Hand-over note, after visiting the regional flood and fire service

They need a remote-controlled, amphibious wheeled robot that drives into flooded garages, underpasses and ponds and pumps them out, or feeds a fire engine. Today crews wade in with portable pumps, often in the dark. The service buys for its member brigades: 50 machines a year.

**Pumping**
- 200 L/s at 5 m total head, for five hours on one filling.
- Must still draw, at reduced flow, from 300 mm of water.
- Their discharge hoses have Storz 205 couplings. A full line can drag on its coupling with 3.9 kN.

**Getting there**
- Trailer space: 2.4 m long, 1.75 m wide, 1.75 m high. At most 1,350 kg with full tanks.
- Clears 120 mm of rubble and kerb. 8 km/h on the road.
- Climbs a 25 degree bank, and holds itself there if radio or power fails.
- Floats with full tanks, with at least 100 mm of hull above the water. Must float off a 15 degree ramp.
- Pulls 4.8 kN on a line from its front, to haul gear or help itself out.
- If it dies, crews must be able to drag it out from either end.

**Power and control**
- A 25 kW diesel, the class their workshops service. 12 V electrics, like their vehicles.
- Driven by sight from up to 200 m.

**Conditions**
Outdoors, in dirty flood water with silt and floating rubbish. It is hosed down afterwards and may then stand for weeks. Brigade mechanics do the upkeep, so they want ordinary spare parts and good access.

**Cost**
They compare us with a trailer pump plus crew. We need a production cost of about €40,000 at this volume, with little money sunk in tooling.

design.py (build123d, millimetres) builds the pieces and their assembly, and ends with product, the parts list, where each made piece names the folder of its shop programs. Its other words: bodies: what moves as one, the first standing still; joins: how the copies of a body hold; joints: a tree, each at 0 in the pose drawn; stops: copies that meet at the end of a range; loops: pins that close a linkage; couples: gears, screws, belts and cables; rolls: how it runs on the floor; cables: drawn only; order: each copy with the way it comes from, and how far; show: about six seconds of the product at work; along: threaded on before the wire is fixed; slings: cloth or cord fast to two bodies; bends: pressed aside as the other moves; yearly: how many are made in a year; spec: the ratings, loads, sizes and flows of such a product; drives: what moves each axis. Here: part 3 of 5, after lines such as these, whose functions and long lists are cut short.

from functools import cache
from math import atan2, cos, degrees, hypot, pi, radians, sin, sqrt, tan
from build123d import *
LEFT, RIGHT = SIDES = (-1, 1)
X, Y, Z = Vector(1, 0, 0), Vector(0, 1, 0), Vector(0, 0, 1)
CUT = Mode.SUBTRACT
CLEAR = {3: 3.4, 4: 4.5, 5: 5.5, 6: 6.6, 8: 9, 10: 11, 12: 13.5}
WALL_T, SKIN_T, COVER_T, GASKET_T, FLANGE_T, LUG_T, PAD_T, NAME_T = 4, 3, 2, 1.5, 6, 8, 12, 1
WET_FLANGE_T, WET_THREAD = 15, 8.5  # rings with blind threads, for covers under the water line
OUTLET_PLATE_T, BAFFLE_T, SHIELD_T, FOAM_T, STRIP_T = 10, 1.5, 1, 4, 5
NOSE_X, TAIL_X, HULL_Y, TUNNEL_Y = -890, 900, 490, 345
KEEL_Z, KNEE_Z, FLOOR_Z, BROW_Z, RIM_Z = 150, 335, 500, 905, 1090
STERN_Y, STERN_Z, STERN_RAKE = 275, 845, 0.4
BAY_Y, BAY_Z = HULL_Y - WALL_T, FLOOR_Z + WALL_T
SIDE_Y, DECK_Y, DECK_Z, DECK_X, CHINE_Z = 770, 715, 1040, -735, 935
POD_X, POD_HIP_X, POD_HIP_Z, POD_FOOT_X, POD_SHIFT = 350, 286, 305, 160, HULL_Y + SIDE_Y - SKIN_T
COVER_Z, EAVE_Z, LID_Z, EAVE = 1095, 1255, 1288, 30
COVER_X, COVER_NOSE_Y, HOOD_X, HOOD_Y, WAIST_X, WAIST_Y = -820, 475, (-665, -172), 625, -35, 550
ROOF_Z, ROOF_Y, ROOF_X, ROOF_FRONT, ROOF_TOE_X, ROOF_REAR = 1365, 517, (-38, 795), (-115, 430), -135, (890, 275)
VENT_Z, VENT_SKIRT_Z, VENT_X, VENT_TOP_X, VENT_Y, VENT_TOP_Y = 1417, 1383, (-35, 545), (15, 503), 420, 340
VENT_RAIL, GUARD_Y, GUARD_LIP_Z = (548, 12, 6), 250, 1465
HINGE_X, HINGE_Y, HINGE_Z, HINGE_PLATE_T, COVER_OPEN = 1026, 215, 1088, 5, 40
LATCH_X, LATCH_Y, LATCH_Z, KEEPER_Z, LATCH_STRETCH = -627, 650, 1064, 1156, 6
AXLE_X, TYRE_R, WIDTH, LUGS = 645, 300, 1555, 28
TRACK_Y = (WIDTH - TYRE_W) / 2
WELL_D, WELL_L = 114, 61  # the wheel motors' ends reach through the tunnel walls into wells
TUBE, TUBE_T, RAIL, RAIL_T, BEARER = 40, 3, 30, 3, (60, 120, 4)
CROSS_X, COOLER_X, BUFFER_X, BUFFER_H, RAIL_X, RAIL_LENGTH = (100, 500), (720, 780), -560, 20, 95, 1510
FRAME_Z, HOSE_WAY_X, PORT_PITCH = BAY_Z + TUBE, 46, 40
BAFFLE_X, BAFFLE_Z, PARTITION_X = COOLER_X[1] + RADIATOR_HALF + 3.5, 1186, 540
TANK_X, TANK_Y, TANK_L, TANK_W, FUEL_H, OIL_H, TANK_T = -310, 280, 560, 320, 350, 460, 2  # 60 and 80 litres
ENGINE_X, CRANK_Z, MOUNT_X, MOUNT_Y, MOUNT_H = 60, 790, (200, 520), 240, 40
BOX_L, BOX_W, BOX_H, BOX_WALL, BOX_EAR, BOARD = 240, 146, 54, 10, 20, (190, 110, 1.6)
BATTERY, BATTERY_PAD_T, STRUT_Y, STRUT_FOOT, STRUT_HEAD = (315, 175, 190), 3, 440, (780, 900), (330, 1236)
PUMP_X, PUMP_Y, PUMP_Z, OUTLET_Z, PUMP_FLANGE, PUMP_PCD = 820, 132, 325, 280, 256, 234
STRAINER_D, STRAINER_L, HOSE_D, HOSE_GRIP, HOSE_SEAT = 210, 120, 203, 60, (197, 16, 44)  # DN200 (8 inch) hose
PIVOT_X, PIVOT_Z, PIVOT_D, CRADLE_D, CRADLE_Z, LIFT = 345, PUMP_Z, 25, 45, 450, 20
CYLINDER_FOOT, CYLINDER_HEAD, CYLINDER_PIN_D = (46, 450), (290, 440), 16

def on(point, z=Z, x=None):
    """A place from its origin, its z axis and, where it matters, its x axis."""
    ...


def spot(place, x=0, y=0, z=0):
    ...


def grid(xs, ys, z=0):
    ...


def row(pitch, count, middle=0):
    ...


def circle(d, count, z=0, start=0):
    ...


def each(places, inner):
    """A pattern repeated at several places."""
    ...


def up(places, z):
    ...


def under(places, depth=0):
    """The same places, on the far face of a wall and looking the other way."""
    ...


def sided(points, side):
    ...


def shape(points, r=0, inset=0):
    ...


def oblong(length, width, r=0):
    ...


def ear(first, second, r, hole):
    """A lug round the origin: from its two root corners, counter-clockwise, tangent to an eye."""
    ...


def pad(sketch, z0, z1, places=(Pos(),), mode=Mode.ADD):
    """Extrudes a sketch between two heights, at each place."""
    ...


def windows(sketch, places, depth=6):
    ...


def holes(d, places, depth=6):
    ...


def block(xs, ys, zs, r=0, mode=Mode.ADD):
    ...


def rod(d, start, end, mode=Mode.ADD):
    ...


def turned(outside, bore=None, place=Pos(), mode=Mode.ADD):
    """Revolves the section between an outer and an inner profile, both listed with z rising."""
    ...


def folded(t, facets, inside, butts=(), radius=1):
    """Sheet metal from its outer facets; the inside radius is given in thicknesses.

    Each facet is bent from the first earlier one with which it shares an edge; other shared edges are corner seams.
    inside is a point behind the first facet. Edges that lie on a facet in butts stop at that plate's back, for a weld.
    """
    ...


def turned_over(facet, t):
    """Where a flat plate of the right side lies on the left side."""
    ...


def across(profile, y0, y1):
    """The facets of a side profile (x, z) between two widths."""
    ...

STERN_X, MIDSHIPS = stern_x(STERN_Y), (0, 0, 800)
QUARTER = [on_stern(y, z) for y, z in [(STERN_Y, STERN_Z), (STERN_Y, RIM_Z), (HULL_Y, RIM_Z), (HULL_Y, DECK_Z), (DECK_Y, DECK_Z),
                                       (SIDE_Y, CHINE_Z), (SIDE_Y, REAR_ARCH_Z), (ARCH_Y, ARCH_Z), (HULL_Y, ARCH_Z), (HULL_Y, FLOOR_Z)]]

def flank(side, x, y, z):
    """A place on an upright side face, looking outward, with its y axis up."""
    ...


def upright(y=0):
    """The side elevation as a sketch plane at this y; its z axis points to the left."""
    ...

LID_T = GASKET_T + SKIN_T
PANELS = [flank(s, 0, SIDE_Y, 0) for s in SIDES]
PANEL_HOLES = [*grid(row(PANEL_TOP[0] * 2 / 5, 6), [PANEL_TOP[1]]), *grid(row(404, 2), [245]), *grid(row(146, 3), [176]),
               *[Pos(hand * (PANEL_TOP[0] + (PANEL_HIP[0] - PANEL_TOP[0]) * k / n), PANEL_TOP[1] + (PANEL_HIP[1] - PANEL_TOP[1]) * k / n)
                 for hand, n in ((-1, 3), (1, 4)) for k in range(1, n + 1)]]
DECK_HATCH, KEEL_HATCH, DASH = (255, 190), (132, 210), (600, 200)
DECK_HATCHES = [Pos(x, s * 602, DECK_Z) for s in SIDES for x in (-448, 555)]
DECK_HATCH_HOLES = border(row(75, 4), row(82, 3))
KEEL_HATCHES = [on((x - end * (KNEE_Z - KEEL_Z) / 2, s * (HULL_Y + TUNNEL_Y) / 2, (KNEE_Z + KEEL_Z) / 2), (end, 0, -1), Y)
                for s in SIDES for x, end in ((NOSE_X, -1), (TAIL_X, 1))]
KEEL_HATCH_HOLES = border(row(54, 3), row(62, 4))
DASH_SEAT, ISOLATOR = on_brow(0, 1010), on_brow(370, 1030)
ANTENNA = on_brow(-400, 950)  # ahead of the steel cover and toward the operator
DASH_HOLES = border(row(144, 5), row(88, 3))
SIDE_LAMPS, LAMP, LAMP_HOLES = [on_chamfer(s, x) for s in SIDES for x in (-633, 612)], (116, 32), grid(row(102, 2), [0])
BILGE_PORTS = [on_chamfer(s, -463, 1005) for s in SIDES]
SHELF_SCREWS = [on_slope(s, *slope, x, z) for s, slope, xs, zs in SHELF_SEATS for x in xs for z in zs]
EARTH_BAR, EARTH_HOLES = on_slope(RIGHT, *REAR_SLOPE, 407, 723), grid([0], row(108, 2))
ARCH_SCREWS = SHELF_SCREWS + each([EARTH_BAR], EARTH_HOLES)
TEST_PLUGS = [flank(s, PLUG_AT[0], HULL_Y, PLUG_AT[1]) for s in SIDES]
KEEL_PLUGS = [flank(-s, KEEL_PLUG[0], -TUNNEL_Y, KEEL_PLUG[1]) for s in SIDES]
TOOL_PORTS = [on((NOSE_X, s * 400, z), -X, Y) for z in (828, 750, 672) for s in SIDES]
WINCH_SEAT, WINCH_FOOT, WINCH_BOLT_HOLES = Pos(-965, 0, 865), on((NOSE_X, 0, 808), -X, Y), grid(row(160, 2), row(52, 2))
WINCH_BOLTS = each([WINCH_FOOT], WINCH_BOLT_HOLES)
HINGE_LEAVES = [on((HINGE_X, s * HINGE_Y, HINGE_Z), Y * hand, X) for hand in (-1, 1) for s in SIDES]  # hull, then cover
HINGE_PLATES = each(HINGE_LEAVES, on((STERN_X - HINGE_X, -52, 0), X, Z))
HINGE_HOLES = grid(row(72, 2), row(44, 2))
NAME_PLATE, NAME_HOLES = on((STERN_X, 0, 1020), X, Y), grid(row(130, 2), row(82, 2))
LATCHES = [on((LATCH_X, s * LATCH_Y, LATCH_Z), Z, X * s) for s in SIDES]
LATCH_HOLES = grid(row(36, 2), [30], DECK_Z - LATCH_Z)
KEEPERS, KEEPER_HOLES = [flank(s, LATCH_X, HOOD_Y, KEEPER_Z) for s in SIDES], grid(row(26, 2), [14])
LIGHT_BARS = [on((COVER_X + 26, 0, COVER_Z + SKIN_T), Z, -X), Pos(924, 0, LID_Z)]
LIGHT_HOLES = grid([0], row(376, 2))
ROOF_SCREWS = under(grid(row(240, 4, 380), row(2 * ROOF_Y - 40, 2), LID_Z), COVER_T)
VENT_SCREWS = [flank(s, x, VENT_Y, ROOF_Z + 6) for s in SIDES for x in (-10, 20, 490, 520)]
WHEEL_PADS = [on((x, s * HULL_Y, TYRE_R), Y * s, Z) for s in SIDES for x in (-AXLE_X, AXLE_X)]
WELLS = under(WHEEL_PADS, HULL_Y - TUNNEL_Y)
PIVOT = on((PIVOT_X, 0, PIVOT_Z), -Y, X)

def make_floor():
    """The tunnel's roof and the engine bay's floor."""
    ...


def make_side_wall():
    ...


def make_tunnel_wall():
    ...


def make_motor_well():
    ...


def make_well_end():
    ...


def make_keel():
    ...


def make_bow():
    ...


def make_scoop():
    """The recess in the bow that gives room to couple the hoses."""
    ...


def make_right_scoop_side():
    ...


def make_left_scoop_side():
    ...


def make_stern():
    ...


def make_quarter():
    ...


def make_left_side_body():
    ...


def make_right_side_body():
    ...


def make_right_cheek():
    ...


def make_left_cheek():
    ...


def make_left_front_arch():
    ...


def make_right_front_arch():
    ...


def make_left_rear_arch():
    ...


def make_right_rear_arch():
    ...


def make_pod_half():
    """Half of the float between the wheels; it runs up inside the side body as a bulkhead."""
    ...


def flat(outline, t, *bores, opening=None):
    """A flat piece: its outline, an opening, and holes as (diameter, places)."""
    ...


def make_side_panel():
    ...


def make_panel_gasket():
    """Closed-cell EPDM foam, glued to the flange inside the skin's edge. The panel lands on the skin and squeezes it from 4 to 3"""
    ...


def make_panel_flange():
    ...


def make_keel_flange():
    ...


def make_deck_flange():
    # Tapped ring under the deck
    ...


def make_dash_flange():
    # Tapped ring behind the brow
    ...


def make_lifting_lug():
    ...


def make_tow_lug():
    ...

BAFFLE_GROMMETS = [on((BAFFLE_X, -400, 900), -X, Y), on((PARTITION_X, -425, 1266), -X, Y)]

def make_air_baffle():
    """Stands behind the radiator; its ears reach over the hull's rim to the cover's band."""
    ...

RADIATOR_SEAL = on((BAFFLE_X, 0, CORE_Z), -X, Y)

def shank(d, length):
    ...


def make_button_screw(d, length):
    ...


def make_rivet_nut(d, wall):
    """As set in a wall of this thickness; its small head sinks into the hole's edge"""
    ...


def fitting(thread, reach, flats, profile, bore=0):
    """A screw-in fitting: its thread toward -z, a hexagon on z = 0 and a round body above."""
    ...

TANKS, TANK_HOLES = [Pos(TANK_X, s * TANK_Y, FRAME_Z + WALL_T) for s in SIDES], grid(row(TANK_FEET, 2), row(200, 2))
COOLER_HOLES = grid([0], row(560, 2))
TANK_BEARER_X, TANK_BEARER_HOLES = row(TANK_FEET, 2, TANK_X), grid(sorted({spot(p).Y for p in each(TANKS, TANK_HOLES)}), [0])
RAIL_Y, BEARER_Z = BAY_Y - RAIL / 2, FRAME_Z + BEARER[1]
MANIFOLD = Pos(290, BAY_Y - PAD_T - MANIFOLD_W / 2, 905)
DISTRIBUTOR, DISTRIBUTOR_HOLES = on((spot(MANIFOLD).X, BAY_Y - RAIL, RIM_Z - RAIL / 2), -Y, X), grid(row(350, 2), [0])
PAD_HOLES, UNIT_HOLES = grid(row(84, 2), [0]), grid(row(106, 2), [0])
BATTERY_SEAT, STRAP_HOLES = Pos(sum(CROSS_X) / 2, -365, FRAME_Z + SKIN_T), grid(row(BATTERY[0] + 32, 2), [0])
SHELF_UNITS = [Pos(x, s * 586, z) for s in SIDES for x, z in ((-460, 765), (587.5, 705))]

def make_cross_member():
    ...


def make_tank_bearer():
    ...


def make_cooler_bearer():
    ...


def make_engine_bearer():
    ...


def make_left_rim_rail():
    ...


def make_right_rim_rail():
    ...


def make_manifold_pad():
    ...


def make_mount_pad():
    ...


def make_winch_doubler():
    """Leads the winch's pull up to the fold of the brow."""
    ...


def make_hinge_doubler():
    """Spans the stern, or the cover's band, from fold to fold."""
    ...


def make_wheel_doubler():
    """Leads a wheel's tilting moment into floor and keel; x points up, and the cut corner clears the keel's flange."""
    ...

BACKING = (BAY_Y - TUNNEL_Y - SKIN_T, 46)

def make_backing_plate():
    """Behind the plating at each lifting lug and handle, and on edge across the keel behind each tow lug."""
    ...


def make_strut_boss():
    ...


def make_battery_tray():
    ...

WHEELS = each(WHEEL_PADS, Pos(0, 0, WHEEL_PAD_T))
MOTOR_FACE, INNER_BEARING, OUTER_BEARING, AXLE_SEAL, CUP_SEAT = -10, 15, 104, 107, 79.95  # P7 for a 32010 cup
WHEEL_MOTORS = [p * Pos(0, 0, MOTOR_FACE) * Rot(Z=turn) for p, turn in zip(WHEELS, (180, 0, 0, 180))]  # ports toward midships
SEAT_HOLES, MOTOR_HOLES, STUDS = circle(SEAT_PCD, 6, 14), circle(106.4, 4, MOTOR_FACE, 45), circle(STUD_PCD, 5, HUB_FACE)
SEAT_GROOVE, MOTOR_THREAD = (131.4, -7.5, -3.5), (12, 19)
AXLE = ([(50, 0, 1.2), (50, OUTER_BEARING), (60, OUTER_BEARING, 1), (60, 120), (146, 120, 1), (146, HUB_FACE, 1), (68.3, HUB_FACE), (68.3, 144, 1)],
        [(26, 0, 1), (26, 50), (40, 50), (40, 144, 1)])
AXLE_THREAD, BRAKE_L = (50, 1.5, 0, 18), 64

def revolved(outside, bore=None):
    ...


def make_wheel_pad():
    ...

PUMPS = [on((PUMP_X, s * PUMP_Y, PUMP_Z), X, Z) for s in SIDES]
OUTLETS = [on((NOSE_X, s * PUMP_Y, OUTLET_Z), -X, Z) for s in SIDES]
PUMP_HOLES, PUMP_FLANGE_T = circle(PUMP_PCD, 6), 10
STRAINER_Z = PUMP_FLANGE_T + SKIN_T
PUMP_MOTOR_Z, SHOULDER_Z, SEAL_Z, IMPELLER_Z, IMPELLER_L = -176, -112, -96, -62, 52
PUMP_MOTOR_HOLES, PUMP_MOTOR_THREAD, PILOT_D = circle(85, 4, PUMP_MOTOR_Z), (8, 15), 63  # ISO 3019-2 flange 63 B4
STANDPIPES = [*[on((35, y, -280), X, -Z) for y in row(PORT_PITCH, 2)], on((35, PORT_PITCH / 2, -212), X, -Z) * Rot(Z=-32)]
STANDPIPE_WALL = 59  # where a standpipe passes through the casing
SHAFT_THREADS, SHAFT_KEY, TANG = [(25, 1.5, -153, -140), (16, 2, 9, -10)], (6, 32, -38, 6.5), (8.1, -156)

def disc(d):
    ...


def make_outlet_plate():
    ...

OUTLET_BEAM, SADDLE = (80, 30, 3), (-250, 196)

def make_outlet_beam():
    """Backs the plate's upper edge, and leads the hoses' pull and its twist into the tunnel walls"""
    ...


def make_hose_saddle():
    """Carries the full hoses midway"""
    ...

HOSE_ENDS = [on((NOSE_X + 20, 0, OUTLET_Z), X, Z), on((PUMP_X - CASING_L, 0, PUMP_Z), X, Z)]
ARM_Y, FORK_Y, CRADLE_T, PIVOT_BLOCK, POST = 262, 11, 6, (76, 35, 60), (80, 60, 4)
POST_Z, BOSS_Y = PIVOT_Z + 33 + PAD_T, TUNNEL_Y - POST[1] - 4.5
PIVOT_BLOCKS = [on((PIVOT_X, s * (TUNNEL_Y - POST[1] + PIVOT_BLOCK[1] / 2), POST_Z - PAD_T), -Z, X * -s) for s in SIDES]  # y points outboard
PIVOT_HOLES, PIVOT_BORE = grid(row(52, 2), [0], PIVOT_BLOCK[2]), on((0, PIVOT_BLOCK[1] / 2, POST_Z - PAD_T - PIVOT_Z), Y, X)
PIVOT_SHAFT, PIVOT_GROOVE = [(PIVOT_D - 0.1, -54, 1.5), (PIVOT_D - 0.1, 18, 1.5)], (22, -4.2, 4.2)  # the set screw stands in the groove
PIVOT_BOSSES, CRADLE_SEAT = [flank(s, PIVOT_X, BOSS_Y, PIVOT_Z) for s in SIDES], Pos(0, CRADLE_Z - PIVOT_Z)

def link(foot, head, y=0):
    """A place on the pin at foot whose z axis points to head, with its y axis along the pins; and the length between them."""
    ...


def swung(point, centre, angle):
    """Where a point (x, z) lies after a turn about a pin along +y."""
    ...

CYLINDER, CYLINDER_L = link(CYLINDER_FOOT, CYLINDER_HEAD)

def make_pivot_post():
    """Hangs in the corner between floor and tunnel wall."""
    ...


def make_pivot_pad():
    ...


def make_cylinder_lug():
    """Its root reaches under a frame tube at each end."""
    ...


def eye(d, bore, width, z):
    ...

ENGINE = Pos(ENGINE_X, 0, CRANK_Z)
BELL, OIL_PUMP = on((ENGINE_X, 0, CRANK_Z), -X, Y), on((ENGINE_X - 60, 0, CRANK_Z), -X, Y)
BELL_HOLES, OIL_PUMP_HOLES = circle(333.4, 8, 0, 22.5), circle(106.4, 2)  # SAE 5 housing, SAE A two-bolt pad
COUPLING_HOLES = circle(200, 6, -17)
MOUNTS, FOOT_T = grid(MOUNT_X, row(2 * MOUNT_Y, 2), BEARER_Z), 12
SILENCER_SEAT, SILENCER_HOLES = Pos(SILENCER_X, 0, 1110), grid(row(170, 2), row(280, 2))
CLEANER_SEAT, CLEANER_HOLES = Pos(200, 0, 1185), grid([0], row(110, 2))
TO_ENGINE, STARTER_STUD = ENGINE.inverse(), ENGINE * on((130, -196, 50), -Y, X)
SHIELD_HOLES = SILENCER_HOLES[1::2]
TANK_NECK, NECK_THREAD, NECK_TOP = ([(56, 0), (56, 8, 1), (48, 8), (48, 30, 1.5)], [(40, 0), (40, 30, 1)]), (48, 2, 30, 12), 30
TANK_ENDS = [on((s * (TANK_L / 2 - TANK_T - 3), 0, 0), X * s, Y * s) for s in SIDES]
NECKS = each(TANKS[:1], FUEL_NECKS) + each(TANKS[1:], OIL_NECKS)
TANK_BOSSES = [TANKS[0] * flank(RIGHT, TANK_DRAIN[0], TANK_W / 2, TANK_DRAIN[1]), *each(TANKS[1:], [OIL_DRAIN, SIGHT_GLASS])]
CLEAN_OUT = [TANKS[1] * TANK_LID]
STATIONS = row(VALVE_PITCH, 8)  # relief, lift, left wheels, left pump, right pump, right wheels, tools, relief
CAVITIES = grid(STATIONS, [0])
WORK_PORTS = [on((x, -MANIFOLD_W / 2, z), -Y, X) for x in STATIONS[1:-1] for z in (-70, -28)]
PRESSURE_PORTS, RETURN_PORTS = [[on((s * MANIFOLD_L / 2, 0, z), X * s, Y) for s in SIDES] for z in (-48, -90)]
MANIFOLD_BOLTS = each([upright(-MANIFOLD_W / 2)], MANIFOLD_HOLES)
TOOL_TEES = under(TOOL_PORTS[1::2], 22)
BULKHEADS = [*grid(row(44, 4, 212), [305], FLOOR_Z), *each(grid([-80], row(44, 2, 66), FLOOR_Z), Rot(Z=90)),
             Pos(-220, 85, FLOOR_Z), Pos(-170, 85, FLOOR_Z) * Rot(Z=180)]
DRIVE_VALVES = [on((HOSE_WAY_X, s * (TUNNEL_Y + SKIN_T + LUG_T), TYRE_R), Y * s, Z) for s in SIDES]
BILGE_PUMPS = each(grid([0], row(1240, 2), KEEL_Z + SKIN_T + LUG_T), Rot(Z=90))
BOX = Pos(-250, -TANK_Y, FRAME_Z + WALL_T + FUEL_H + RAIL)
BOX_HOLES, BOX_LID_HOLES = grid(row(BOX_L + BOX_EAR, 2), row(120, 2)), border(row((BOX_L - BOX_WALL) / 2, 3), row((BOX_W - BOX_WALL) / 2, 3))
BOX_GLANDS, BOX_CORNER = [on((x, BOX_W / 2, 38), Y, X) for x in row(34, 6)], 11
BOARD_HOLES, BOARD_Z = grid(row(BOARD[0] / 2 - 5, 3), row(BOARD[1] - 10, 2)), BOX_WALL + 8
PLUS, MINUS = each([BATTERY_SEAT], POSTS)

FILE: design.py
def make_shelf_unit(wide, high):
    """A sealed box with two ears and a plug toward each side."""
    with BuildPart() as part:
        pad(oblong(122, 30, 6), 0, 4)
        pad(oblong(88, wide, 8), 0, high)
        pad(oblong(64, wide + 16, 3), 12, 32)
        holes(CLEAR[5], UNIT_HOLES)
    return part.part


def make_antenna():
    return revolved([*shank(20, 14), (80, 0), (76, 14, 4)])


def make_distributor():
    with BuildPart() as part:
        pad(oblong(370, 26, 4), 0, 14)
        pad(disc(15), 14, 36, grid(STATIONS[:-1], [0]))
        holes(CLEAR[5], DISTRIBUTOR_HOLES, 14)
    return part.part


DASH_FACE = DASH_SEAT * Pos(0, 0, LID_T)
DISPLAY, TOGGLES, GAUGES = Pos(-225, 38), grid(row(40, 4, -75), [42]), grid(row(95, 3, -65), [-35])
HOUR_METER, STOP_BUTTON, KEY_SWITCH, PENDANT_SOCKET = SMALL_FITTINGS = [Pos(-228, -40), Pos(155, -36), Pos(240, 48), Pos(240, -45)]


def make_dash():
    return flat(oblong(*DASH, 12), SKIN_T, (5.8, DASH_HOLES), (52.5, [DISPLAY, *GAUGES]), (12.3, TOGGLES), (22.4, SMALL_FITTINGS))


def make_dash_gasket():
    return flat(oblong(*DASH, 12), GASKET_T, (5.8, DASH_HOLES), opening=oblong(DASH[0] - 48, DASH[1] - 48, 10))


def make_gauge():
    return revolved([*shank(52, 45), (62, 0), (62, 7, 2), (52, 7), (50, 4)], [(0, -45), (0, 4)])


def make_screen(thread, wide, high):
    with BuildPart() as part:
        turned(shank(thread, 35))
        pad(oblong(wide, high, 5), 0, 10)
        pad(oblong(wide - 14, high / 2, 2), 8, 10, [Pos(0, high / 10)], CUT)
    return part.part


def make_toggle():
    return fitting(12, 24, 17, [(12, 4), (11, 12), (5, 16), (6, 28, 1)])


def make_stop_button():
    return revolved([*shank(22, 45), (76, 0), (76, 2), (30, 2), (30, 18), (44, 18), (44, 30, 5)])


def make_turn_switch(thread, d):
    with BuildPart() as part:
        turned([*shank(thread, 40), (d, 0), (d, 10, 3)])
        pad(oblong(d * 0.7, d / 6, 2), 10, 26)
    return part.part


def make_pendant_socket():
    return revolved([*shank(22, 25), (28, 0), (28, 12, 2)])


def make_side_lamp():
    with BuildPart() as part:
        pad(oblong(*LAMP, LAMP[1] / 2), 0, 5)
        holes(3.6, LAMP_HOLES)
    return part.part


def make_side_lamp_lens():
    with BuildPart() as part:
        pad(oblong(90, 22, 8), 5, 12)
        chamfer(part.edges().group_by(Axis.Z)[-1], 2.5)
        for place in grid(row(13, 6), [0], 12):
            turned([(10, 0), (8.5, 1.2), (5, 2)], place=place)
    return part.part


def make_lamp_gasket():
    # Seals the lamp to the plating
    return flat(oblong(*LAMP, LAMP[1] / 2), GASKET_T, (3.6, LAMP_HOLES), (9, [Pos()]))


def make_light_bar():
    with BuildPart() as part:
        pad(oblong(42, 40, 6), -170, 170, [on((-1, 0, 26), Y, X)])
        for s in SIDES:
            block((-12, 12), (s * 170, s * 174), (0, 38))
            block((-12, 12), (s * 170, s * 198), (0, 3))
        holes(CLEAR[5], LIGHT_HOLES)
    return part.part


def make_light_bar_lens():
    with BuildPart() as part:
        block((20, 22), (-162, 162), (12, 40))
        pad(disc(22), 0, 2, [on((22, y, 26), X, Y) for y in row(26.5, 12)])
    return part.part


def make_grommet(t):
    return revolved([(15, -t - 2), (18, -t), (16, -t), (16, 0), (20, 0), (20, 2)], [(12, -t - 2), (12, 2)])


def make_lamp_shelf():
    return flat(oblong(48, 410, 3), SKIN_T, (CLEAR[5], LIGHT_HOLES))


# ---------------------------------------------------------------- Winch

DRUM_Z, DRUM_D, BRACKET_T, BRACKET_X, BRACKET_FOOT = 65, 84, 5, -1035, 765
WINCH_HOLES, WINCH_GLANDS = grid(row(76, 2), row(180, 2)), [on((NOSE_X, y, 790), -X, Y) for y in (165, 205)]
FAIRLEAD, FAIRLEAD_HOLES = on((BRACKET_X - BRACKET_T, 0, 912), -X, Y), grid(row(148, 2), [0])
HOOK = Pos(-1099, 0, 893) * Rot(Z=-55)


def make_winch_bracket():
    z = spot(WINCH_SEAT).Z
    with BuildPart() as part:
        folded(BRACKET_T, across([(NOSE_X, BRACKET_FOOT), (NOSE_X, z), (BRACKET_X, z), (BRACKET_X, 950)], -110, 110), (-950, 0, 800))
        holes(CLEAR[10], WINCH_BOLTS)
        holes(CLEAR[8], each([WINCH_SEAT], WINCH_HOLES))
        holes(CLEAR[8], each([FAIRLEAD], FAIRLEAD_HOLES))
        windows(oblong(110, 30, 8), [FAIRLEAD])
    return part.part


def make_winch_gusset():
    return flat(shape([(0, -92), (0, -10), (-10, 0), (-130, 0), (-130, -10)]), FLANGE_T, (26, [Pos(-32, -36)]))


def make_winch():
    with BuildPart() as part:
        for y in (-90, 90):
            pad(oblong(110, 120, 10), -20, 20, [on((0, y, 60), Y, X)])
        for x in (-42, 42):
            rod(10, (x, -70, 110), (x, 70, 110))
        turned([(84, 110), (84, 218, 6)], place=on((0, 0, DRUM_Z), Y, X))  # motor
        turned([(100, 110), (100, 135, 6), (62, 135), (62, 150, 3)], place=on((0, 0, DRUM_Z), -Y, X))  # gearbox
        block((-7, 7), (-162, -148), (DRUM_Z - 26, DRUM_Z + 26), 3)  # free-spool knob
        rod(30.1, (0, -100, DRUM_Z), (0, 100, DRUM_Z), CUT)
        holes(8, WINCH_HOLES, 18)
    return part.part


def make_winch_drum():
    half = [(DRUM_D, 65), (104, 65), (104, 69.7), (30, 69.7), (30, 98)]
    return revolved(sided(half[::-1], -1) + half)


def make_fairlead():
    with BuildPart() as part:
        pad(oblong(172, 78), 0, 4)
        windows(oblong(100, 26, 6), [Pos()])
        for s in SIDES:
            block((-62, 62), (s * 35, s * 39), (4, 43))
            rod(22, (s * 46, -35, 31), (s * 46, 35, 31))
            rod(16, (-58, s * 22, 11), (58, s * 22, 11))
        holes(CLEAR[8], FAIRLEAD_HOLES)
    return part.part


def make_hook():
    with BuildPart() as part:
        eye(44, 24, 9, -42)
        block((4, 24), (-5, 5), (-40, -18), mode=CUT)
        eye(24, 11, 8, -12)
    return part.part


# ---------------------------------------------------------------- Hinges, struts, latches and shackles

LEAF_X, HINGE_PIN_D, STRUT_SEAL = STERN_X + HINGE_PLATE_T - HINGE_X, 10, 55
STRUTS, STRUT_L = [link(STRUT_FOOT, STRUT_HEAD, s * STRUT_Y)[0] for s in SIDES], link(STRUT_FOOT, STRUT_HEAD)[1]
STRUT_STROKE = link(STRUT_FOOT, swung(STRUT_HEAD, (HINGE_X, HINGE_Z), COVER_OPEN))[1] - STRUT_L
HANDLE_D, HANDLE_SPAN, HANDLE_REACH, HANDLE_R = 10, 96, 36, 15
LIFTING_LUGS = [Pos(x, s * 680, DECK_Z + 38) * Rot(Z=s * rake) * on((0, 0, 0), X * s, Y * s)
                for s in SIDES for x, rake in ((-718, 0), (795, degrees(atan2(STERN_RAKE, 1))))]
SHACKLES = [lug * Rot(Z=angle) for lug, angle in zip(LIFTING_LUGS, (140, 205) * 2)]
TOW_LUGS = [on((x + end * 35, s * y, z), Y * -end, Z) * Rot(X=180)
            for x, end, y, z in ((NOSE_X, -1, 415, 428), (TAIL_X, 1, 415, 428), (NOSE_X, -1, 297, 335)) for s in SIDES]
HANDLES = [flank(s, -240, HOOD_Y, 1170) for s in SIDES]
# Backing plates
DECK_BACKINGS = [lug * on((-49, DECK_Z - SKIN_T - spot(lug).Z, shift), -Y, X) for lug, shift in zip(LIFTING_LUGS, (-10, 0, 10, 0))]
KEEL_BACKINGS = [on((x - end * (SKIN_T + BACKING[1] / 2), s * (BAY_Y - BACKING[0] / 2), spot(TOW_LUGS[0]).Z), Z, Y)
                 for s in SIDES for x, end in ((NOSE_X, -1), (TAIL_X, 1))]
HANDLE_BACKINGS = [handle * Pos(6 * s, -6, -COVER_T - LUG_T) for s, handle in zip(SIDES, HANDLES)]

def make_hinge_plate():
    return flat(oblong(94, 80, 8), HINGE_PLATE_T, (CLEAR[8], HINGE_HOLES))


def make_hinge_cheek():
    return flat(ear((LEAF_X, -16), (LEAF_X, -88), 12, HINGE_PIN_D), LUG_T)


def make_stop_cheek():
    """The cover's cheek: its heel lands on the hull's hinge plate when the cover is open"""
    with BuildPart() as part:
        add(make_hinge_cheek())
        pad(ear((LEAF_X, 21), (LEAF_X, 13), 12, HINGE_PIN_D), 0, LUG_T, [Rot(Z=-COVER_OPEN)])
    return part.part


def make_strut_rod():
    piston = STRUT_SEAL + STRUT_STROKE
    with BuildPart() as part:
        turned([(9, 8), (9, 20), (10, 21), (10, piston), (18.94, piston), (18.94, piston + 12)])
        eye(22, 10.1, 11, 0)
    return part.part


def make_strut_tube():
    with BuildPart() as part:
        turned([(22, STRUT_SEAL - 25, 2), (22, STRUT_L - 28, 2), (9, STRUT_L - 28), (9, STRUT_L - 8)],
               [(10.06, STRUT_SEAL - 25), (10.06, STRUT_SEAL), (19, STRUT_SEAL), (19, STRUT_L - 32), (0, STRUT_L - 32), (0, STRUT_L - 8)])
        eye(22, 10.1, 11, STRUT_L)
    return part.part


def make_strut_lock():
    """A sleeve that tips in behind the strut's tube when the cover is open, and props it until it is pressed straight"""
    end = STRUT_SEAL - 27 + round(STRUT_STROKE)
    return revolved([(26, 16, 1), (26, end)], [(9, 16), (9, 20), (23, 20), (23, end)])


def make_buffer():
    return revolved([*shank(6, 15), (22, 0), (20, BUFFER_H, 1)])


def make_handle():
    x = HANDLE_SPAN / 2
    with BuildPart() as part:
        with BuildLine():
            FilletPolyline((-x, 0, 0), (-x, 0, HANDLE_REACH), (x, 0, HANDLE_REACH), (x, 0, 0), radius=HANDLE_R)
        with BuildSketch(), Locations((-x, 0)):
            Circle(HANDLE_D / 2)
        sweep()
    return part.part


def make_latch_base():
    deck = DECK_Z - LATCH_Z
    with BuildPart() as part:
        block((-29, 29), (-12, 40), (deck, deck + 4), 4)
        for s in SIDES:
            pad(ear((-12, deck + 4), (18, deck + 4), 10, 8.1), 20.5, 28, [on((0, 0, 0), X, Y) * Pos(0, 0, (s - 1) * 24.25)])
        holes(CLEAR[5], LATCH_HOLES)
    return part.part


def make_latch_strap():
    catch = KEEPER_Z - LATCH_Z
    with BuildPart() as part:
        rod(8, (-30, 0, 0), (30, 0, 0))
        rod(18, (-20, 0, 0), (20, 0, 0))
        block((-19, 19), (-6, 6), (0, catch - 26), 3)
        block((-29, 29), (-9, 10), (catch - 30, catch + 26), 4)
        block((-19, 19), (-10, 11), (catch - 22, catch - LATCH_STRETCH), mode=CUT)  # stretched over the keeper
        block((-22, 22), (4, 11), (catch + 8, catch + 27), mode=CUT)
    return part.part


def make_latch_keeper():
    with BuildPart() as part:
        block((-22, 22), (-16, 24), (0, 4), 4)
        block((-17, 17), (-9, 0), (4, 36), 2)
        block((-17, 17), (-9, 6), (35.5, 39), 2)  # the lip keeps the strap on over a bump
        holes(CLEAR[5], KEEPER_HOLES)
    return part.part


def make_shackle():
    with BuildPart() as part:
        with BuildSketch(), Locations((63, 0)):
            Circle(5)
        revolve(axis=Axis((40, 0, 0), Y))
        block((0, 30), (-6, 6), (-9, 9), mode=CUT)
        for z in (-20, 8):
            pad(ear((27, -6), (27, 6), 12, 0), z, z + 12)
        holes(12, [Pos(0, 0, -14)], 7)
        holes(12.4, [Pos(0, 0, 14)], 7)
    return part.part


def make_shackle_pin():
    with BuildPart() as part:
        turned([(12, -21, 1), (12, 20), (19, 20), (19, 24, 1)])
        block((-7, 7), (-3, 3), (24, 40), 2)
        holes(5, [on((0, 0, 33), Y, X)])
    return part.part


# ---------------------------------------------------------------- Where each copy stands


def crosswise(xs, z=FRAME_Z):
    return each(grid(xs, [0], z), Rot(Z=90))


DATUM = [Pos()]
AT = {
    # Hull plating
    "Floor": DATUM,
    "Side wall": [upright(y) for y in (-BAY_Y, HULL_Y)],
    "Tunnel wall": [upright(y) for y in (-TUNNEL_Y, TUNNEL_Y + SKIN_T)],
    "Motor well": each(WELLS, Rot(Y=-90)),
    "Well end": up(WELLS, WELL_L),
    "Keel": grid([0], [-HULL_Y - TUNNEL_Y, 0]),
    "Bow": DATUM,
    "Scoop": DATUM,
    "Left scoop side": DATUM,
    "Right scoop side": DATUM,
    "Stern": DATUM,
    "Quarter": [turned_over(QUARTER, SKIN_T), Pos()],
    "Pod half": each(grid([0], [-POD_SHIFT, 0]), [Pos(), Pos(0, POD_SHIFT) * Rot(Z=180)]),
    "Left front arch": DATUM,
    "Right front arch": DATUM,
    "Left rear arch": DATUM,
    "Right rear arch": DATUM,
    "Left side body": DATUM,
    "Right side body": DATUM,
    "Left cheek": DATUM,
    "Right cheek": DATUM,
    "Panel flange": up(PANELS, -SKIN_T - WET_FLANGE_T),
    "Keel flange": up(KEEL_HATCHES, -SKIN_T - WET_FLANGE_T),
    "Deck flange": up(DECK_HATCHES, -SKIN_T - FLANGE_T),
    "Dash flange": [DASH_SEAT * Pos(0, 0, -SKIN_T - FLANGE_T)],
    "Lifting lug": up(LIFTING_LUGS, -LUG_T / 2),
    "Tow lug": up(TOW_LUGS, -LUG_T / 2),
    "Outlet plate": [on((NOSE_X, 0, OUTLET_Z), X, Y)],
    "Outlet beam": crosswise([NOSE_X + OUTLET_PLATE_T + OUTLET_BEAM[0] / 2], OUTLET_Z + PUMP_FLANGE / 2 - 2 + OUTLET_BEAM[1]),
    "Hose saddle": crosswise(SADDLE[:1], SADDLE[1]),
    # Frame
    "Cross member": crosswise(CROSS_X),
    "Tank bearer": crosswise(TANK_BEARER_X),
    "Cooler bearer": crosswise(COOLER_X),
    "Engine bearer": grid([sum(MOUNT_X) / 2], row(2 * MOUNT_Y, 2), BEARER_Z),
    "Left rim rail": [Pos(RAIL_X, -RAIL_Y, RIM_Z)],
    "Right rim rail": [Pos(RAIL_X, RAIL_Y, RIM_Z)],
    "Wheel pad": WHEEL_PADS,
    "Wheel doubler": [on((end * AXLE_X, s * BAY_Y - (s + end) * LUG_T / 2, TYRE_R), Y * end, Z) for s in SIDES for end in (-1, 1)],
    "Deck backing": DECK_BACKINGS,
    "Keel backing": KEEL_BACKINGS,
    "Handle backing": HANDLE_BACKINGS,
    "Pivot post": [on((PIVOT_X, s * TUNNEL_Y, (FLOOR_Z + POST_Z) / 2), Y * s, Z) for s in SIDES],
    "Pivot pad": up(PIVOT_BLOCKS, -PAD_T),
    "Cylinder lug": [on((CYLINDER_FOOT[0], y, CYLINDER_FOOT[1]), Y, X) for y in (-FORK_Y - LUG_T, FORK_Y)],
    "Manifold pad": [MANIFOLD * upright(BAY_Y - spot(MANIFOLD).Y)],
    "Mount pad": up(DRIVE_VALVES + BILGE_PUMPS, -LUG_T),
    "Winch doubler": [WINCH_FOOT * Pos(0, 0, -SKIN_T - PAD_T)],
    "Hinge doubler": [on((STERN_X - t, 0, spot(p).Z), -X, Y * hand) for t, p, hand in zip((SKIN_T, COVER_T), HINGE_PLATES[::2], (1, -1))],
    "Strut boss": [on((STRUT_FOOT[0], s * (STRUT_Y + 6), STRUT_FOOT[1]), Y * -s, X) for s in SIDES],
    "Battery tray": [BATTERY_SEAT * Rot(Z=90)],
    "Air baffle": DATUM,
    "Tank rivet nut": each(crosswise(TANK_BEARER_X), TANK_BEARER_HOLES),
    "Cooler rivet nut": each(grid(COOLER_X, [0], FRAME_Z), COOLER_HOLES),
    "Mount rivet nut": MOUNTS[::2] + MOUNTS[1::2],
    "Rail rivet nut": grid([BUFFER_X], row(2 * RAIL_Y, 2), RIM_Z),
    "Distributor rivet nut": each([DISTRIBUTOR], DISTRIBUTOR_HOLES),
    "Box rivet nut": each([BOX], BOX_HOLES),
    "Tray rivet nut": each([BATTERY_SEAT], STRAP_HOLES),
    "Deck rivet nut": each(LATCHES, LATCH_HOLES),
    "Shelf rivet nut": up(SHELF_SCREWS, -SKIN_T),
    "Unit rivet nut": each(SHELF_UNITS, UNIT_HOLES),
    # Panels, hatches and outside fittings
    "Panel gasket": up(PANELS, -SKIN_T),
    "Side panel": PANELS,
    "Panel screw": up(each(PANELS, PANEL_HOLES), SKIN_T),
    "Deck gasket": DECK_HATCHES,
    "Deck hatch": up(DECK_HATCHES, GASKET_T),
    "Keel gasket": KEEL_HATCHES,
    "Keel hatch": up(KEEL_HATCHES, GASKET_T),
    "Hatch screw": up(each(DECK_HATCHES, DECK_HATCH_HOLES) + each(KEEL_HATCHES, KEEL_HATCH_HOLES) + each([DASH_SEAT], DASH_HOLES), LID_T),
    "Test plug": TEST_PLUGS,
    "Plug boss": under(TEST_PLUGS, WALL_T),
    "Name plate": [NAME_PLATE],
    "Name plate screw": up(each([NAME_PLATE], NAME_HOLES), NAME_T),
    "Shackle": SHACKLES,
    "Shackle pin": SHACKLES,
    # Wheel units
    "Wheel seat": WHEELS,
    "Seat O-ring": up(WHEELS, sum(SEAT_GROOVE[1:]) / 2),
    "Seat screw": each(WHEELS, SEAT_HOLES),
    "Wheel bearing cup": each(WHEELS, [Pos(0, 0, INNER_BEARING), *under([Pos(0, 0, OUTER_BEARING)])]),
    "Wheel bearing cone": each(WHEELS, [Pos(0, 0, INNER_BEARING), *under([Pos(0, 0, OUTER_BEARING)])]),
    "Axle seal": up(WHEELS, AXLE_SEAL),
    "Axle": WHEELS,
    "Axle nut": under(up(WHEELS, INNER_BEARING)),
    "Hub cap": up(WHEELS, AXLE[0][-1][1]),
    "Wheel motor": WHEEL_MOTORS,
    "Wheel motor shaft": up(WHEELS, MOTOR_FACE),
    "Wheel motor screw": under(each(WHEELS, MOTOR_HOLES), BRAKE_L),
    "Rim": up(WHEEL_PADS, TRACK_Y - HULL_Y),
    "Tyre": [on(spot(p, z=TRACK_Y - HULL_Y), Y, Z) for p in WHEEL_PADS],
    "Wheel stud": up(each(WHEELS, STUDS), 17),
    "Wheel nut": up(each(WHEELS, STUDS), 4),
    # Water pumps
    "Pump casing": PUMPS,
    "Pump flange": PUMPS,
    "Guide vane": each(PUMPS, circle(0, 5, start=36)),
    "Bearing housing": PUMPS,
    "Pump shaft": PUMPS,
    "Pump bearing outer": each(PUMPS, [Pos(0, 0, SHOULDER_Z - 15 * k) for k in (1, 2)]),
    "Pump bearing inner": each(PUMPS, [Pos(0, 0, SHOULDER_Z - 15 * k) for k in (1, 2)]),
    "Pump shaft nut": under(up(PUMPS, SHOULDER_Z - 30)),
    "Bearing spacer": up(PUMPS, PUMP_MOTOR_Z + 6.1),
    "Seal seat": up(PUMPS, SEAL_Z),
    "Seal head": up(PUMPS, SEAL_Z + 10),
    "Impeller key": each(PUMPS, on((SHAFT_KEY[3], 0, SHAFT_KEY[2]), X, Z)),
    "Impeller": up(PUMPS, IMPELLER_Z),
    "Impeller washer": up(PUMPS, IMPELLER_Z + IMPELLER_L),
    "Impeller nut": up(PUMPS, IMPELLER_Z + IMPELLER_L + 3),
    "Pump motor": PUMPS,
    "Pump motor shaft": PUMPS,
    "Motor O-ring": up(PUMPS, PUMP_MOTOR_Z + 3),
    "Pump motor screw": under(each(PUMPS, PUMP_MOTOR_HOLES), 12),
    "Standpipe": each(PUMPS, STANDPIPES),
    "Standpipe grommet": up(each(PUMPS, STANDPIPES), STANDPIPE_WALL - 5),
    "Strainer flange": up(PUMPS, PUMP_FLANGE_T),
    "Strainer drum": each(PUMPS, Pos(0, 0, STRAINER_Z) * Rot(Z=180)),
    "Strainer face": up(PUMPS, STRAINER_Z + STRAINER_L),
    "Pump screw": up(each(PUMPS, PUMP_HOLES), STRAINER_Z),
    "Outlet": OUTLETS,
    "Hose coupling": OUTLETS,
    "Coupling seal": OUTLETS,
    "Outlet screw": under(each(OUTLETS, PUMP_HOLES), OUTLET_PLATE_T),
    "Delivery hose": grid([0], row(2 * PUMP_Y, 2)),
    "Hose clamp": [Pos(0, s * PUMP_Y) * end * Rot(Z=-50 * s) for s in SIDES for end in HOSE_ENDS],
    # Pump lift
    "Pivot shaft": each(PIVOT_BLOCKS, PIVOT_BORE * Pos(0, 0, -PIVOT_BLOCK[1] / 2)),
    "Pivot block": PIVOT_BLOCKS,
    "Pivot screw": each(PIVOT_BLOCKS, PIVOT_HOLES),
    "Pivot set screw": up(PIVOT_BLOCKS, spot(PIVOT_BORE).Z + PIVOT_GROOVE[0] / 2 + 16),
    "Cradle tube": crosswise([PIVOT_X], CRADLE_Z),
    "Pivot boss": PIVOT_BOSSES,
    "Pivot bush": PIVOT_BOSSES,
    "Cradle arm": [PIVOT * Pos(0, 0, z) for z in (ARM_Y, -ARM_Y - FLANGE_T)],
    "Cradle lever": [PIVOT * Pos(0, 0, z) for z in (FORK_Y, -FORK_Y - LUG_T)],
    "Pump plate": [on((PUMP_X - LUG_T, 0, PUMP_Z), X, Y)],
    "Lift cylinder": [CYLINDER],
    "Lift rod": [CYLINDER],
    "Cylinder pin": [flank(LEFT, x, FORK_Y + LUG_T + 0.2, z) for x, z in (CYLINDER_FOOT, CYLINDER_HEAD)],
    "Cylinder pin clip": [flank(RIGHT, x, FORK_Y + LUG_T + 0.85, z) for x, z in (CYLINDER_FOOT, CYLINDER_HEAD)],
    # Engine bay
    "Engine mount": MOUNTS,
    "Engine": [ENGINE],
    "Engine nut": up(MOUNTS, MOUNT_H + FOOT_T),
    "Flywheel coupling": [BELL],
    "Coupling screw": each([BELL], COUPLING_HOLES),
    "Bell housing": [BELL],
    "Bell screw": up(each([BELL], BELL_HOLES), 10),
    "Oil pump": [OIL_PUMP],
    "Oil pump screw": up(each([OIL_PUMP], OIL_PUMP_HOLES), 14),
    "Silencer": [SILENCER_SEAT],
    "Heat shield": [SILENCER_SEAT],
    "Silencer screw": each([SILENCER_SEAT], up(SILENCER_HOLES[::2], 10) + up(SHIELD_HOLES, 10 + SHIELD_T)),
    "Air cleaner": [CLEANER_SEAT],
    "Air cleaner screw": up(each([CLEANER_SEAT], CLEANER_HOLES), 6),
    "Radiator": [Pos(COOLER_X[1], 0, FRAME_Z)],
    "Radiator seal": [RADIATOR_SEAL],
    "Oil cooler": [Pos(COOLER_X[0], 0, FRAME_Z)],
    "Cooler screw": each(grid(COOLER_X, [0], FRAME_Z + 6), COOLER_HOLES),
    # Tanks and oil circuit
    "Tank base": up(TANKS, -WALL_T),
    "Fuel tank shell": TANKS[:1],
    "Oil tank shell": TANKS[1:],
    "Fuel tank end": each(TANKS[:1], TANK_ENDS),
    "Oil tank end": each(TANKS[1:], TANK_ENDS),
    "Fuel tank side": [TANKS[0] * upright(TANK_W / 2)],
    "Oil tank side": [TANKS[1] * upright(TANK_W / 2)],
    "Tank baffle": each(TANKS, on((0, 0, 0), X, Y)),
    "Tank neck": NECKS,
    "Tank flange": up(CLEAN_OUT, -TANK_T - FLANGE_T),
    "Tank gasket": CLEAN_OUT,
    "Tank lid": up(CLEAN_OUT, GASKET_T),
    "Tank lid screw": up(each(CLEAN_OUT, DECK_HATCH_HOLES), LID_T),
    "Drain boss": under(KEEL_PLUGS, SKIN_T) + under(TANK_BOSSES, TANK_T),
    "Drain plug": KEEL_PLUGS + TANK_BOSSES[:2],
    "Sight glass": TANK_BOSSES[2:],
    "Tank screw": each(TANKS, TANK_HOLES),
    "Filler cap": up(NECKS[0:4:3], NECK_TOP),
    "Fuel sender": [NECKS[1] * Pos(0, 0, NECK_TOP)],
    "Return filter": [NECKS[2] * Pos(0, 0, NECK_TOP)],
    "Suction elbow": [NECKS[4] * Pos(0, 0, NECK_TOP)],
    "Drain header": [NECKS[5] * Pos(0, 0, NECK_TOP)],
    "Manifold": [MANIFOLD],
    "Manifold screw": each([MANIFOLD], MANIFOLD_BOLTS),
    "Directional valve": each([MANIFOLD], CAVITIES[1:-1]),
    "Relief valve": each([MANIFOLD], CAVITIES[::7]),
    "Port adapter": each([MANIFOLD], WORK_PORTS[:-1]),
    "Tool valve": [MANIFOLD * WORK_PORTS[-1]],
    "Main adapter": each([MANIFOLD], PRESSURE_PORTS + RETURN_PORTS[1:]),
    "Port plug": [MANIFOLD * RETURN_PORTS[0]],
    "Bulkhead elbow": BULKHEADS,
    "Bulkhead nut": up(BULKHEADS, WALL_T) + under([*WINCH_GLANDS, ANTENNA], SKIN_T),
    "Drive valve": DRIVE_VALVES,
    "Drive valve screw": up(each(DRIVE_VALVES, PAD_HOLES), 48),
    "Tool socket": TOOL_PORTS[:2],
    "Tool nipple": TOOL_PORTS[2:],
    "Coupler nut": under(TOOL_PORTS, SKIN_T),
    "Tool tee": TOOL_TEES,
    "Bilge pump": BILGE_PUMPS,
    "Bilge pump screw": up(each(BILGE_PUMPS, PAD_HOLES), 5),
    "Bilge port": BILGE_PORTS,
    "Bilge port nut": under(BILGE_PORTS, SKIN_T),
    # Electrics
    "Battery": [BATTERY_SEAT],
    "Battery pad": up([BATTERY_SEAT], BATTERY[2]),
    "Battery strap": [BATTERY_SEAT],
    "Strap screw": up(each([BATTERY_SEAT], STRAP_HOLES), COVER_T),
    "Battery fuse": [PLUS],
    "Branch fuse": [STARTER_STUD],
    "Terminal nut": up([STARTER_STUD], 4),
    "Left front shelf": DATUM,
    "Left rear shelf": DATUM,
    "Right front shelf": DATUM,
    "Right rear shelf": DATUM,
    "Earth bar": under([EARTH_BAR], SKIN_T),
    "Arch screw": ARCH_SCREWS,
    "Radio receiver": [SHELF_UNITS[0]],
    "Fuse box": [SHELF_UNITS[1]],
    "Winch contactor": [SHELF_UNITS[2]],
    "Stop contactor": [SHELF_UNITS[3]],
    "Unit screw": up(each(SHELF_UNITS, UNIT_HOLES), 4),
    "Antenna": [ANTENNA],
    "Distributor": [DISTRIBUTOR],
    "Distributor screw": up(each([DISTRIBUTOR], DISTRIBUTOR_HOLES), 14),
    "Box rail": each([BOX], crosswise(row(BOX_L + BOX_EAR, 2), 0)),
    "Control box": [BOX],
    "Box screw": up(each([BOX], BOX_HOLES), BOX_WALL),
    "Board spacer": up(each([BOX], BOARD_HOLES), BOX_WALL),
    "Controller board": [BOX * Pos(0, 0, BOARD_Z)],
    "Board screw": up(each([BOX], BOARD_HOLES), BOARD_Z + BOARD[2]),
    "Box gasket": [BOX * Pos(0, 0, BOX_H)],
    "Box lid": [BOX * Pos(0, 0, BOX_H + GASKET_T)],
    "Box lid screw": up(each([BOX], BOX_LID_HOLES), BOX_H + LID_T),
    "Gland": each([BOX], BOX_GLANDS) + WINCH_GLANDS,
    "Dash gasket": [DASH_SEAT],
    "Dash": [DASH_SEAT * Pos(0, 0, GASKET_T)],
    "Display": [DASH_FACE * DISPLAY],
    "Gauge": each([DASH_FACE], GAUGES),
    "Isolator": [ISOLATOR],
    "Gauge nut": under(each([DASH_FACE], [DISPLAY, *GAUGES]) + [ISOLATOR], SKIN_T),
    "Toggle switch": each([DASH_FACE], TOGGLES),
    "Toggle nut": under(each([DASH_FACE], TOGGLES), SKIN_T),
    "Hour meter": [DASH_FACE * HOUR_METER],
    "Stop button": [DASH_FACE * STOP_BUTTON],
    "Key switch": [DASH_FACE * KEY_SWITCH],
    "Pendant socket": [DASH_FACE * PENDANT_SOCKET],
    "Switch nut": under(each([DASH_FACE], SMALL_FITTINGS), SKIN_T),
    "Lamp gasket": SIDE_LAMPS,
    "Side lamp": up(SIDE_LAMPS, GASKET_T),
    "Side lamp lens": up(SIDE_LAMPS, GASKET_T),
    "Lamp screw": up(each(SIDE_LAMPS, LAMP_HOLES), GASKET_T + 5),
    "Light bar": LIGHT_BARS,
    "Light bar lens": LIGHT_BARS,
    "Light bar screw": up(each(LIGHT_BARS, LIGHT_HOLES), 3),
    # Winch
    "Winch bracket": DATUM,
    "Winch gusset": [Pos(NOSE_X - BRACKET_T, 0, spot(WINCH_SEAT).Z - BRACKET_T) * upright(FLANGE_T / 2)],
    "Bracket screw": up(WINCH_BOLTS, BRACKET_T),
    "Winch": [WINCH_SEAT],
    "Winch drum": [WINCH_SEAT * on((0, 0, DRUM_Z), Y, X)],
    "Winch screw": under(each([WINCH_SEAT], WINCH_HOLES), BRACKET_T),
    "Fairlead": [FAIRLEAD],
    "Fairlead screw": up(each([FAIRLEAD], FAIRLEAD_HOLES), 4),
    "Fairlead nut": under(each([FAIRLEAD], FAIRLEAD_HOLES), BRACKET_T),
    "Hook": [HOOK],
    # Cover
    "Front band": DATUM,
    "Rear band": DATUM,
    "Front lid": DATUM,
    "Rear lid": DATUM,
    "Cover rail": grid([RAIL_X], row(2 * STRUT_Y + 12 + RAIL, 2), LID_Z - COVER_T),
    "Cover bar": crosswise([BUFFER_X], RIM_Z + BUFFER_H + RAIL),
    "Strut lug": [on((STRUT_HEAD[0], s * (STRUT_Y + 6), STRUT_HEAD[1]), Y * s, X * s) for s in SIDES],
    "Lamp shelf": [LIGHT_BARS[0] * Pos(0, 0, -SKIN_T)],
    "Cover baffle": DATUM,
    "Handle": HANDLES,
    "Roof housing": DATUM,
    "Roof baffle": [on((PARTITION_X, 0, LID_Z), X, Z)],
    "Roof screw": ROOF_SCREWS,
    "Vent rail": [flank(s, sum(VENT_X) / 2, VENT_Y - COVER_T, ROOF_Z + 6) for s in SIDES],
    "Vent plate": DATUM,
    "Guard": DATUM,
    "Guard end": [upright(y) for y in (COVER_T - GUARD_Y, GUARD_Y)],
    "Vent screw": VENT_SCREWS,
    "Hinge plate": HINGE_PLATES,
    "Hinge cheek": each(HINGE_LEAVES[:2], [Pos(0, 0, z - LUG_T / 2) for z in row(42, 2)]),
    "Stop cheek": each(HINGE_LEAVES[2:], [Pos(0, 0, z - LUG_T / 2) for z in row(25, 2)]),
    "Hinge screw": up(each(HINGE_PLATES, HINGE_HOLES), HINGE_PLATE_T),
    "Hinge pin": [flank(s, HINGE_X, HINGE_Y + 25.2, HINGE_Z) for s in SIDES],
    "Hinge pin clip": [flank(s, HINGE_X, HINGE_Y - 26.85, HINGE_Z) * Rot(Z=90 - 90 * s) for s in SIDES],
    "Buffer": grid([BUFFER_X], row(2 * RAIL_Y, 2), RIM_Z),
    "Strut rod": STRUTS,
    "Strut tube": STRUTS,
    "Strut lock": STRUTS[:1],
    "Strut screw": [on((x, s * (STRUT_Y + 6), z), Y * -s, X) for x, z in (STRUT_FOOT, STRUT_HEAD) for s in SIDES],
    "Latch base": LATCHES,
    "Latch strap": LATCHES,
    "Latch keeper": KEEPERS,

    "Latch screw": up(each(LATCHES, LATCH_HOLES), 4),
    "Keeper screw": up(each(KEEPERS, KEEPER_HOLES), 4),
    "Keeper nut": under(each(KEEPERS, KEEPER_HOLES), COVER_T),
    "Roof nut": under(ROOF_SCREWS, 2 * COVER_T),
    "Light bar nut": [p for bar, t in zip(LIGHT_BARS, (SKIN_T, COVER_T)) for p in under(each([bar], LIGHT_HOLES), t)],
    "Lid grommet": [LIGHT_BARS[1]],
    "Baffle grommet": BAFFLE_GROMMETS,
}

if __name__ == "__main__":
    assembly = Compound(children=[
        AT["Floor"][0] * make_floor(),  # Floor-1
        *[place * piece for piece in [make_side_wall()] for place in AT["Side wall"]],  # Side wall
        *[place * piece for piece in [make_tunnel_wall()] for place in AT["Tunnel wall"]],  # Tunnel wall
        *[place * piece for piece in [make_motor_well()] for place in AT["Motor well"]],  # Motor well
        *[place * piece for piece in [make_well_end()] for place in AT["Well end"]],  # Well end
        *[place * piece for piece in [make_keel()] for place in AT["Keel"]],  # Keel
        AT["Bow"][0] * make_bow(),  # Bow-1
        AT["Scoop"][0] * make_scoop(),  # Scoop-1
        AT["Left scoop side"][0] * make_left_scoop_side(),  # Left scoop side-1
        AT["Right scoop side"][0] * make_right_scoop_side(),  # Right scoop side-1
        AT["Stern"][0] * make_stern(),  # Stern-1
        *[place * piece for piece in [make_quarter()] for place in AT["Quarter"]],  # Quarter
        *[place * piece for piece in [make_pod_half()] for place in AT["Pod half"]],  # Pod half
        AT["Left front arch"][0] * make_left_front_arch(),  # Left front arch-1
        AT["Right front arch"][0] * make_right_front_arch(),  # Right front arch-1
        AT["Left rear arch"][0] * make_left_rear_arch(),  # Left rear arch-1
        AT["Right rear arch"][0] * make_right_rear_arch(),  # Right rear arch-1
        AT["Left side body"][0] * make_left_side_body(),  # Left side body-1
        AT["Right side body"][0] * make_right_side_body(),  # Right side body-1
        AT["Left cheek"][0] * make_left_cheek(),  # Left cheek-1
        AT["Right cheek"][0] * make_right_cheek(),  # Right cheek-1
        *[place * piece for piece in [make_panel_flange()] for place in AT["Panel flange"]],  # Panel flange
        *[place * piece for piece in [make_keel_flange()] for place in AT["Keel flange"]],  # Keel flange
        *[place * piece for piece in [make_deck_flange()] for place in AT["Deck flange"]],  # Deck flange
        AT["Dash flange"][0] * make_dash_flange(),  # Dash flange-1
        *[place * piece for piece in [make_lifting_lug()] for place in AT["Lifting lug"]],  # Lifting lug
        *[place * piece for piece in [make_tow_lug()] for place in AT["Tow lug"]],  # Tow lug
        AT["Outlet plate"][0] * make_outlet_plate(),  # Outlet plate-1
        AT["Outlet beam"][0] * make_outlet_beam(),  # Outlet beam-1
        AT["Hose saddle"][0] * make_hose_saddle(),  # Hose saddle-1
        *[place * piece for piece in [make_cross_member()] for place in AT["Cross member"]],  # Cross member
        *[place * piece for piece in [make_tank_bearer()] for place in AT["Tank bearer"]],  # Tank bearer
        *[place * piece for piece in [make_cooler_bearer()] for place in AT["Cooler bearer"]],  # Cooler bearer
        *[place * piece for piece in [make_engine_bearer()] for place in AT["Engine bearer"]],  # Engine bearer
        AT["Left rim rail"][0] * make_left_rim_rail(),  # Left rim rail-1
        AT["Right rim rail"][0] * make_right_rim_rail(),  # Right rim rail-1
        *[place * piece for piece in [make_wheel_pad()] for place in AT["Wheel pad"]],  # Wheel pad
        *[place * piece for piece in [make_wheel_doubler()] for place in AT["Wheel doubler"]],  # Wheel doubler
        *[place * piece for piece in [make_backing_plate()] for place in AT["Deck backing"]],  # Deck backing
        *[place * piece for piece in [make_backing_plate()] for place in AT["Keel backing"]],  # Keel backing
        *[place * piece for piece in [make_backing_plate()] for place in AT["Handle backing"]],  # Handle backing
        *[place * piece for piece in [make_pivot_post()] for place in AT["Pivot post"]],  # Pivot post
        *[place * piece for piece in [make_pivot_pad()] for place in AT["Pivot pad"]],  # Pivot pad
        *[place * piece for piece in [make_cylinder_lug()] for place in AT["Cylinder lug"]],  # Cylinder lug
        AT["Manifold pad"][0] * make_manifold_pad(),  # Manifold pad-1
        *[place * piece for piece in [make_mount_pad()] for place in AT["Mount pad"]],  # Mount pad
        AT["Winch doubler"][0] * make_winch_doubler(),  # Winch doubler-1
        *[place * piece for piece in [make_hinge_doubler()] for place in AT["Hinge doubler"]],  # Hinge doubler
        *[place * piece for piece in [make_strut_boss()] for place in AT["Strut boss"]],  # Strut boss
        AT["Battery tray"][0] * make_battery_tray(),  # Battery tray-1
        AT["Air baffle"][0] * make_air_baffle(),  # Air baffle-1
        *[place * piece for piece in [make_rivet_nut(8, TUBE_T)] for place in AT["Tank rivet nut"]],  # Tank rivet nut
        *[place * piece for piece in [make_rivet_nut(8, TUBE_T)] for place in AT["Cooler rivet nut"]],  # Cooler rivet nut
        *[place * piece for piece in [make_rivet_nut(10, BEARER[2])] for place in AT["Mount rivet nut"]],  # Mount rivet nut
        *[place * piece for piece in [make_rivet_nut(6, RAIL_T)] for place in AT["Rail rivet nut"]],  # Rail rivet nut
        *[place * piece for piece in [make_rivet_nut(5, RAIL_T)] for place in AT["Distributor rivet nut"]],  # Distributor rivet nut
        *[place * piece for piece in [make_rivet_nut(6, RAIL_T)] for place in AT["Box rivet nut"]],  # Box rivet nut
        *[place * piece for piece in [make_rivet_nut(6, SKIN_T)] for place in AT["Tray rivet nut"]],  # Tray rivet nut
        *[place * piece for piece in [make_rivet_nut(5, SKIN_T)] for place in AT["Deck rivet nut"]],  # Deck rivet nut
        *[place * piece for piece in [make_rivet_nut(6, SKIN_T)] for place in AT["Shelf rivet nut"]],  # Shelf rivet nut
        *[place * piece for piece in [make_rivet_nut(5, SKIN_T)] for place in AT["Unit rivet nut"]],  # Unit rivet nut
        *[place * piece for piece in [make_panel_gasket()] for place in AT["Panel gasket"]],  # Panel gasket
        *[place * piece for piece in [make_side_panel()] for place in AT["Side panel"]],  # Side panel
        *[place * piece for piece in [make_button_screw(6, 12)] for place in AT["Panel screw"]],  # Panel screw
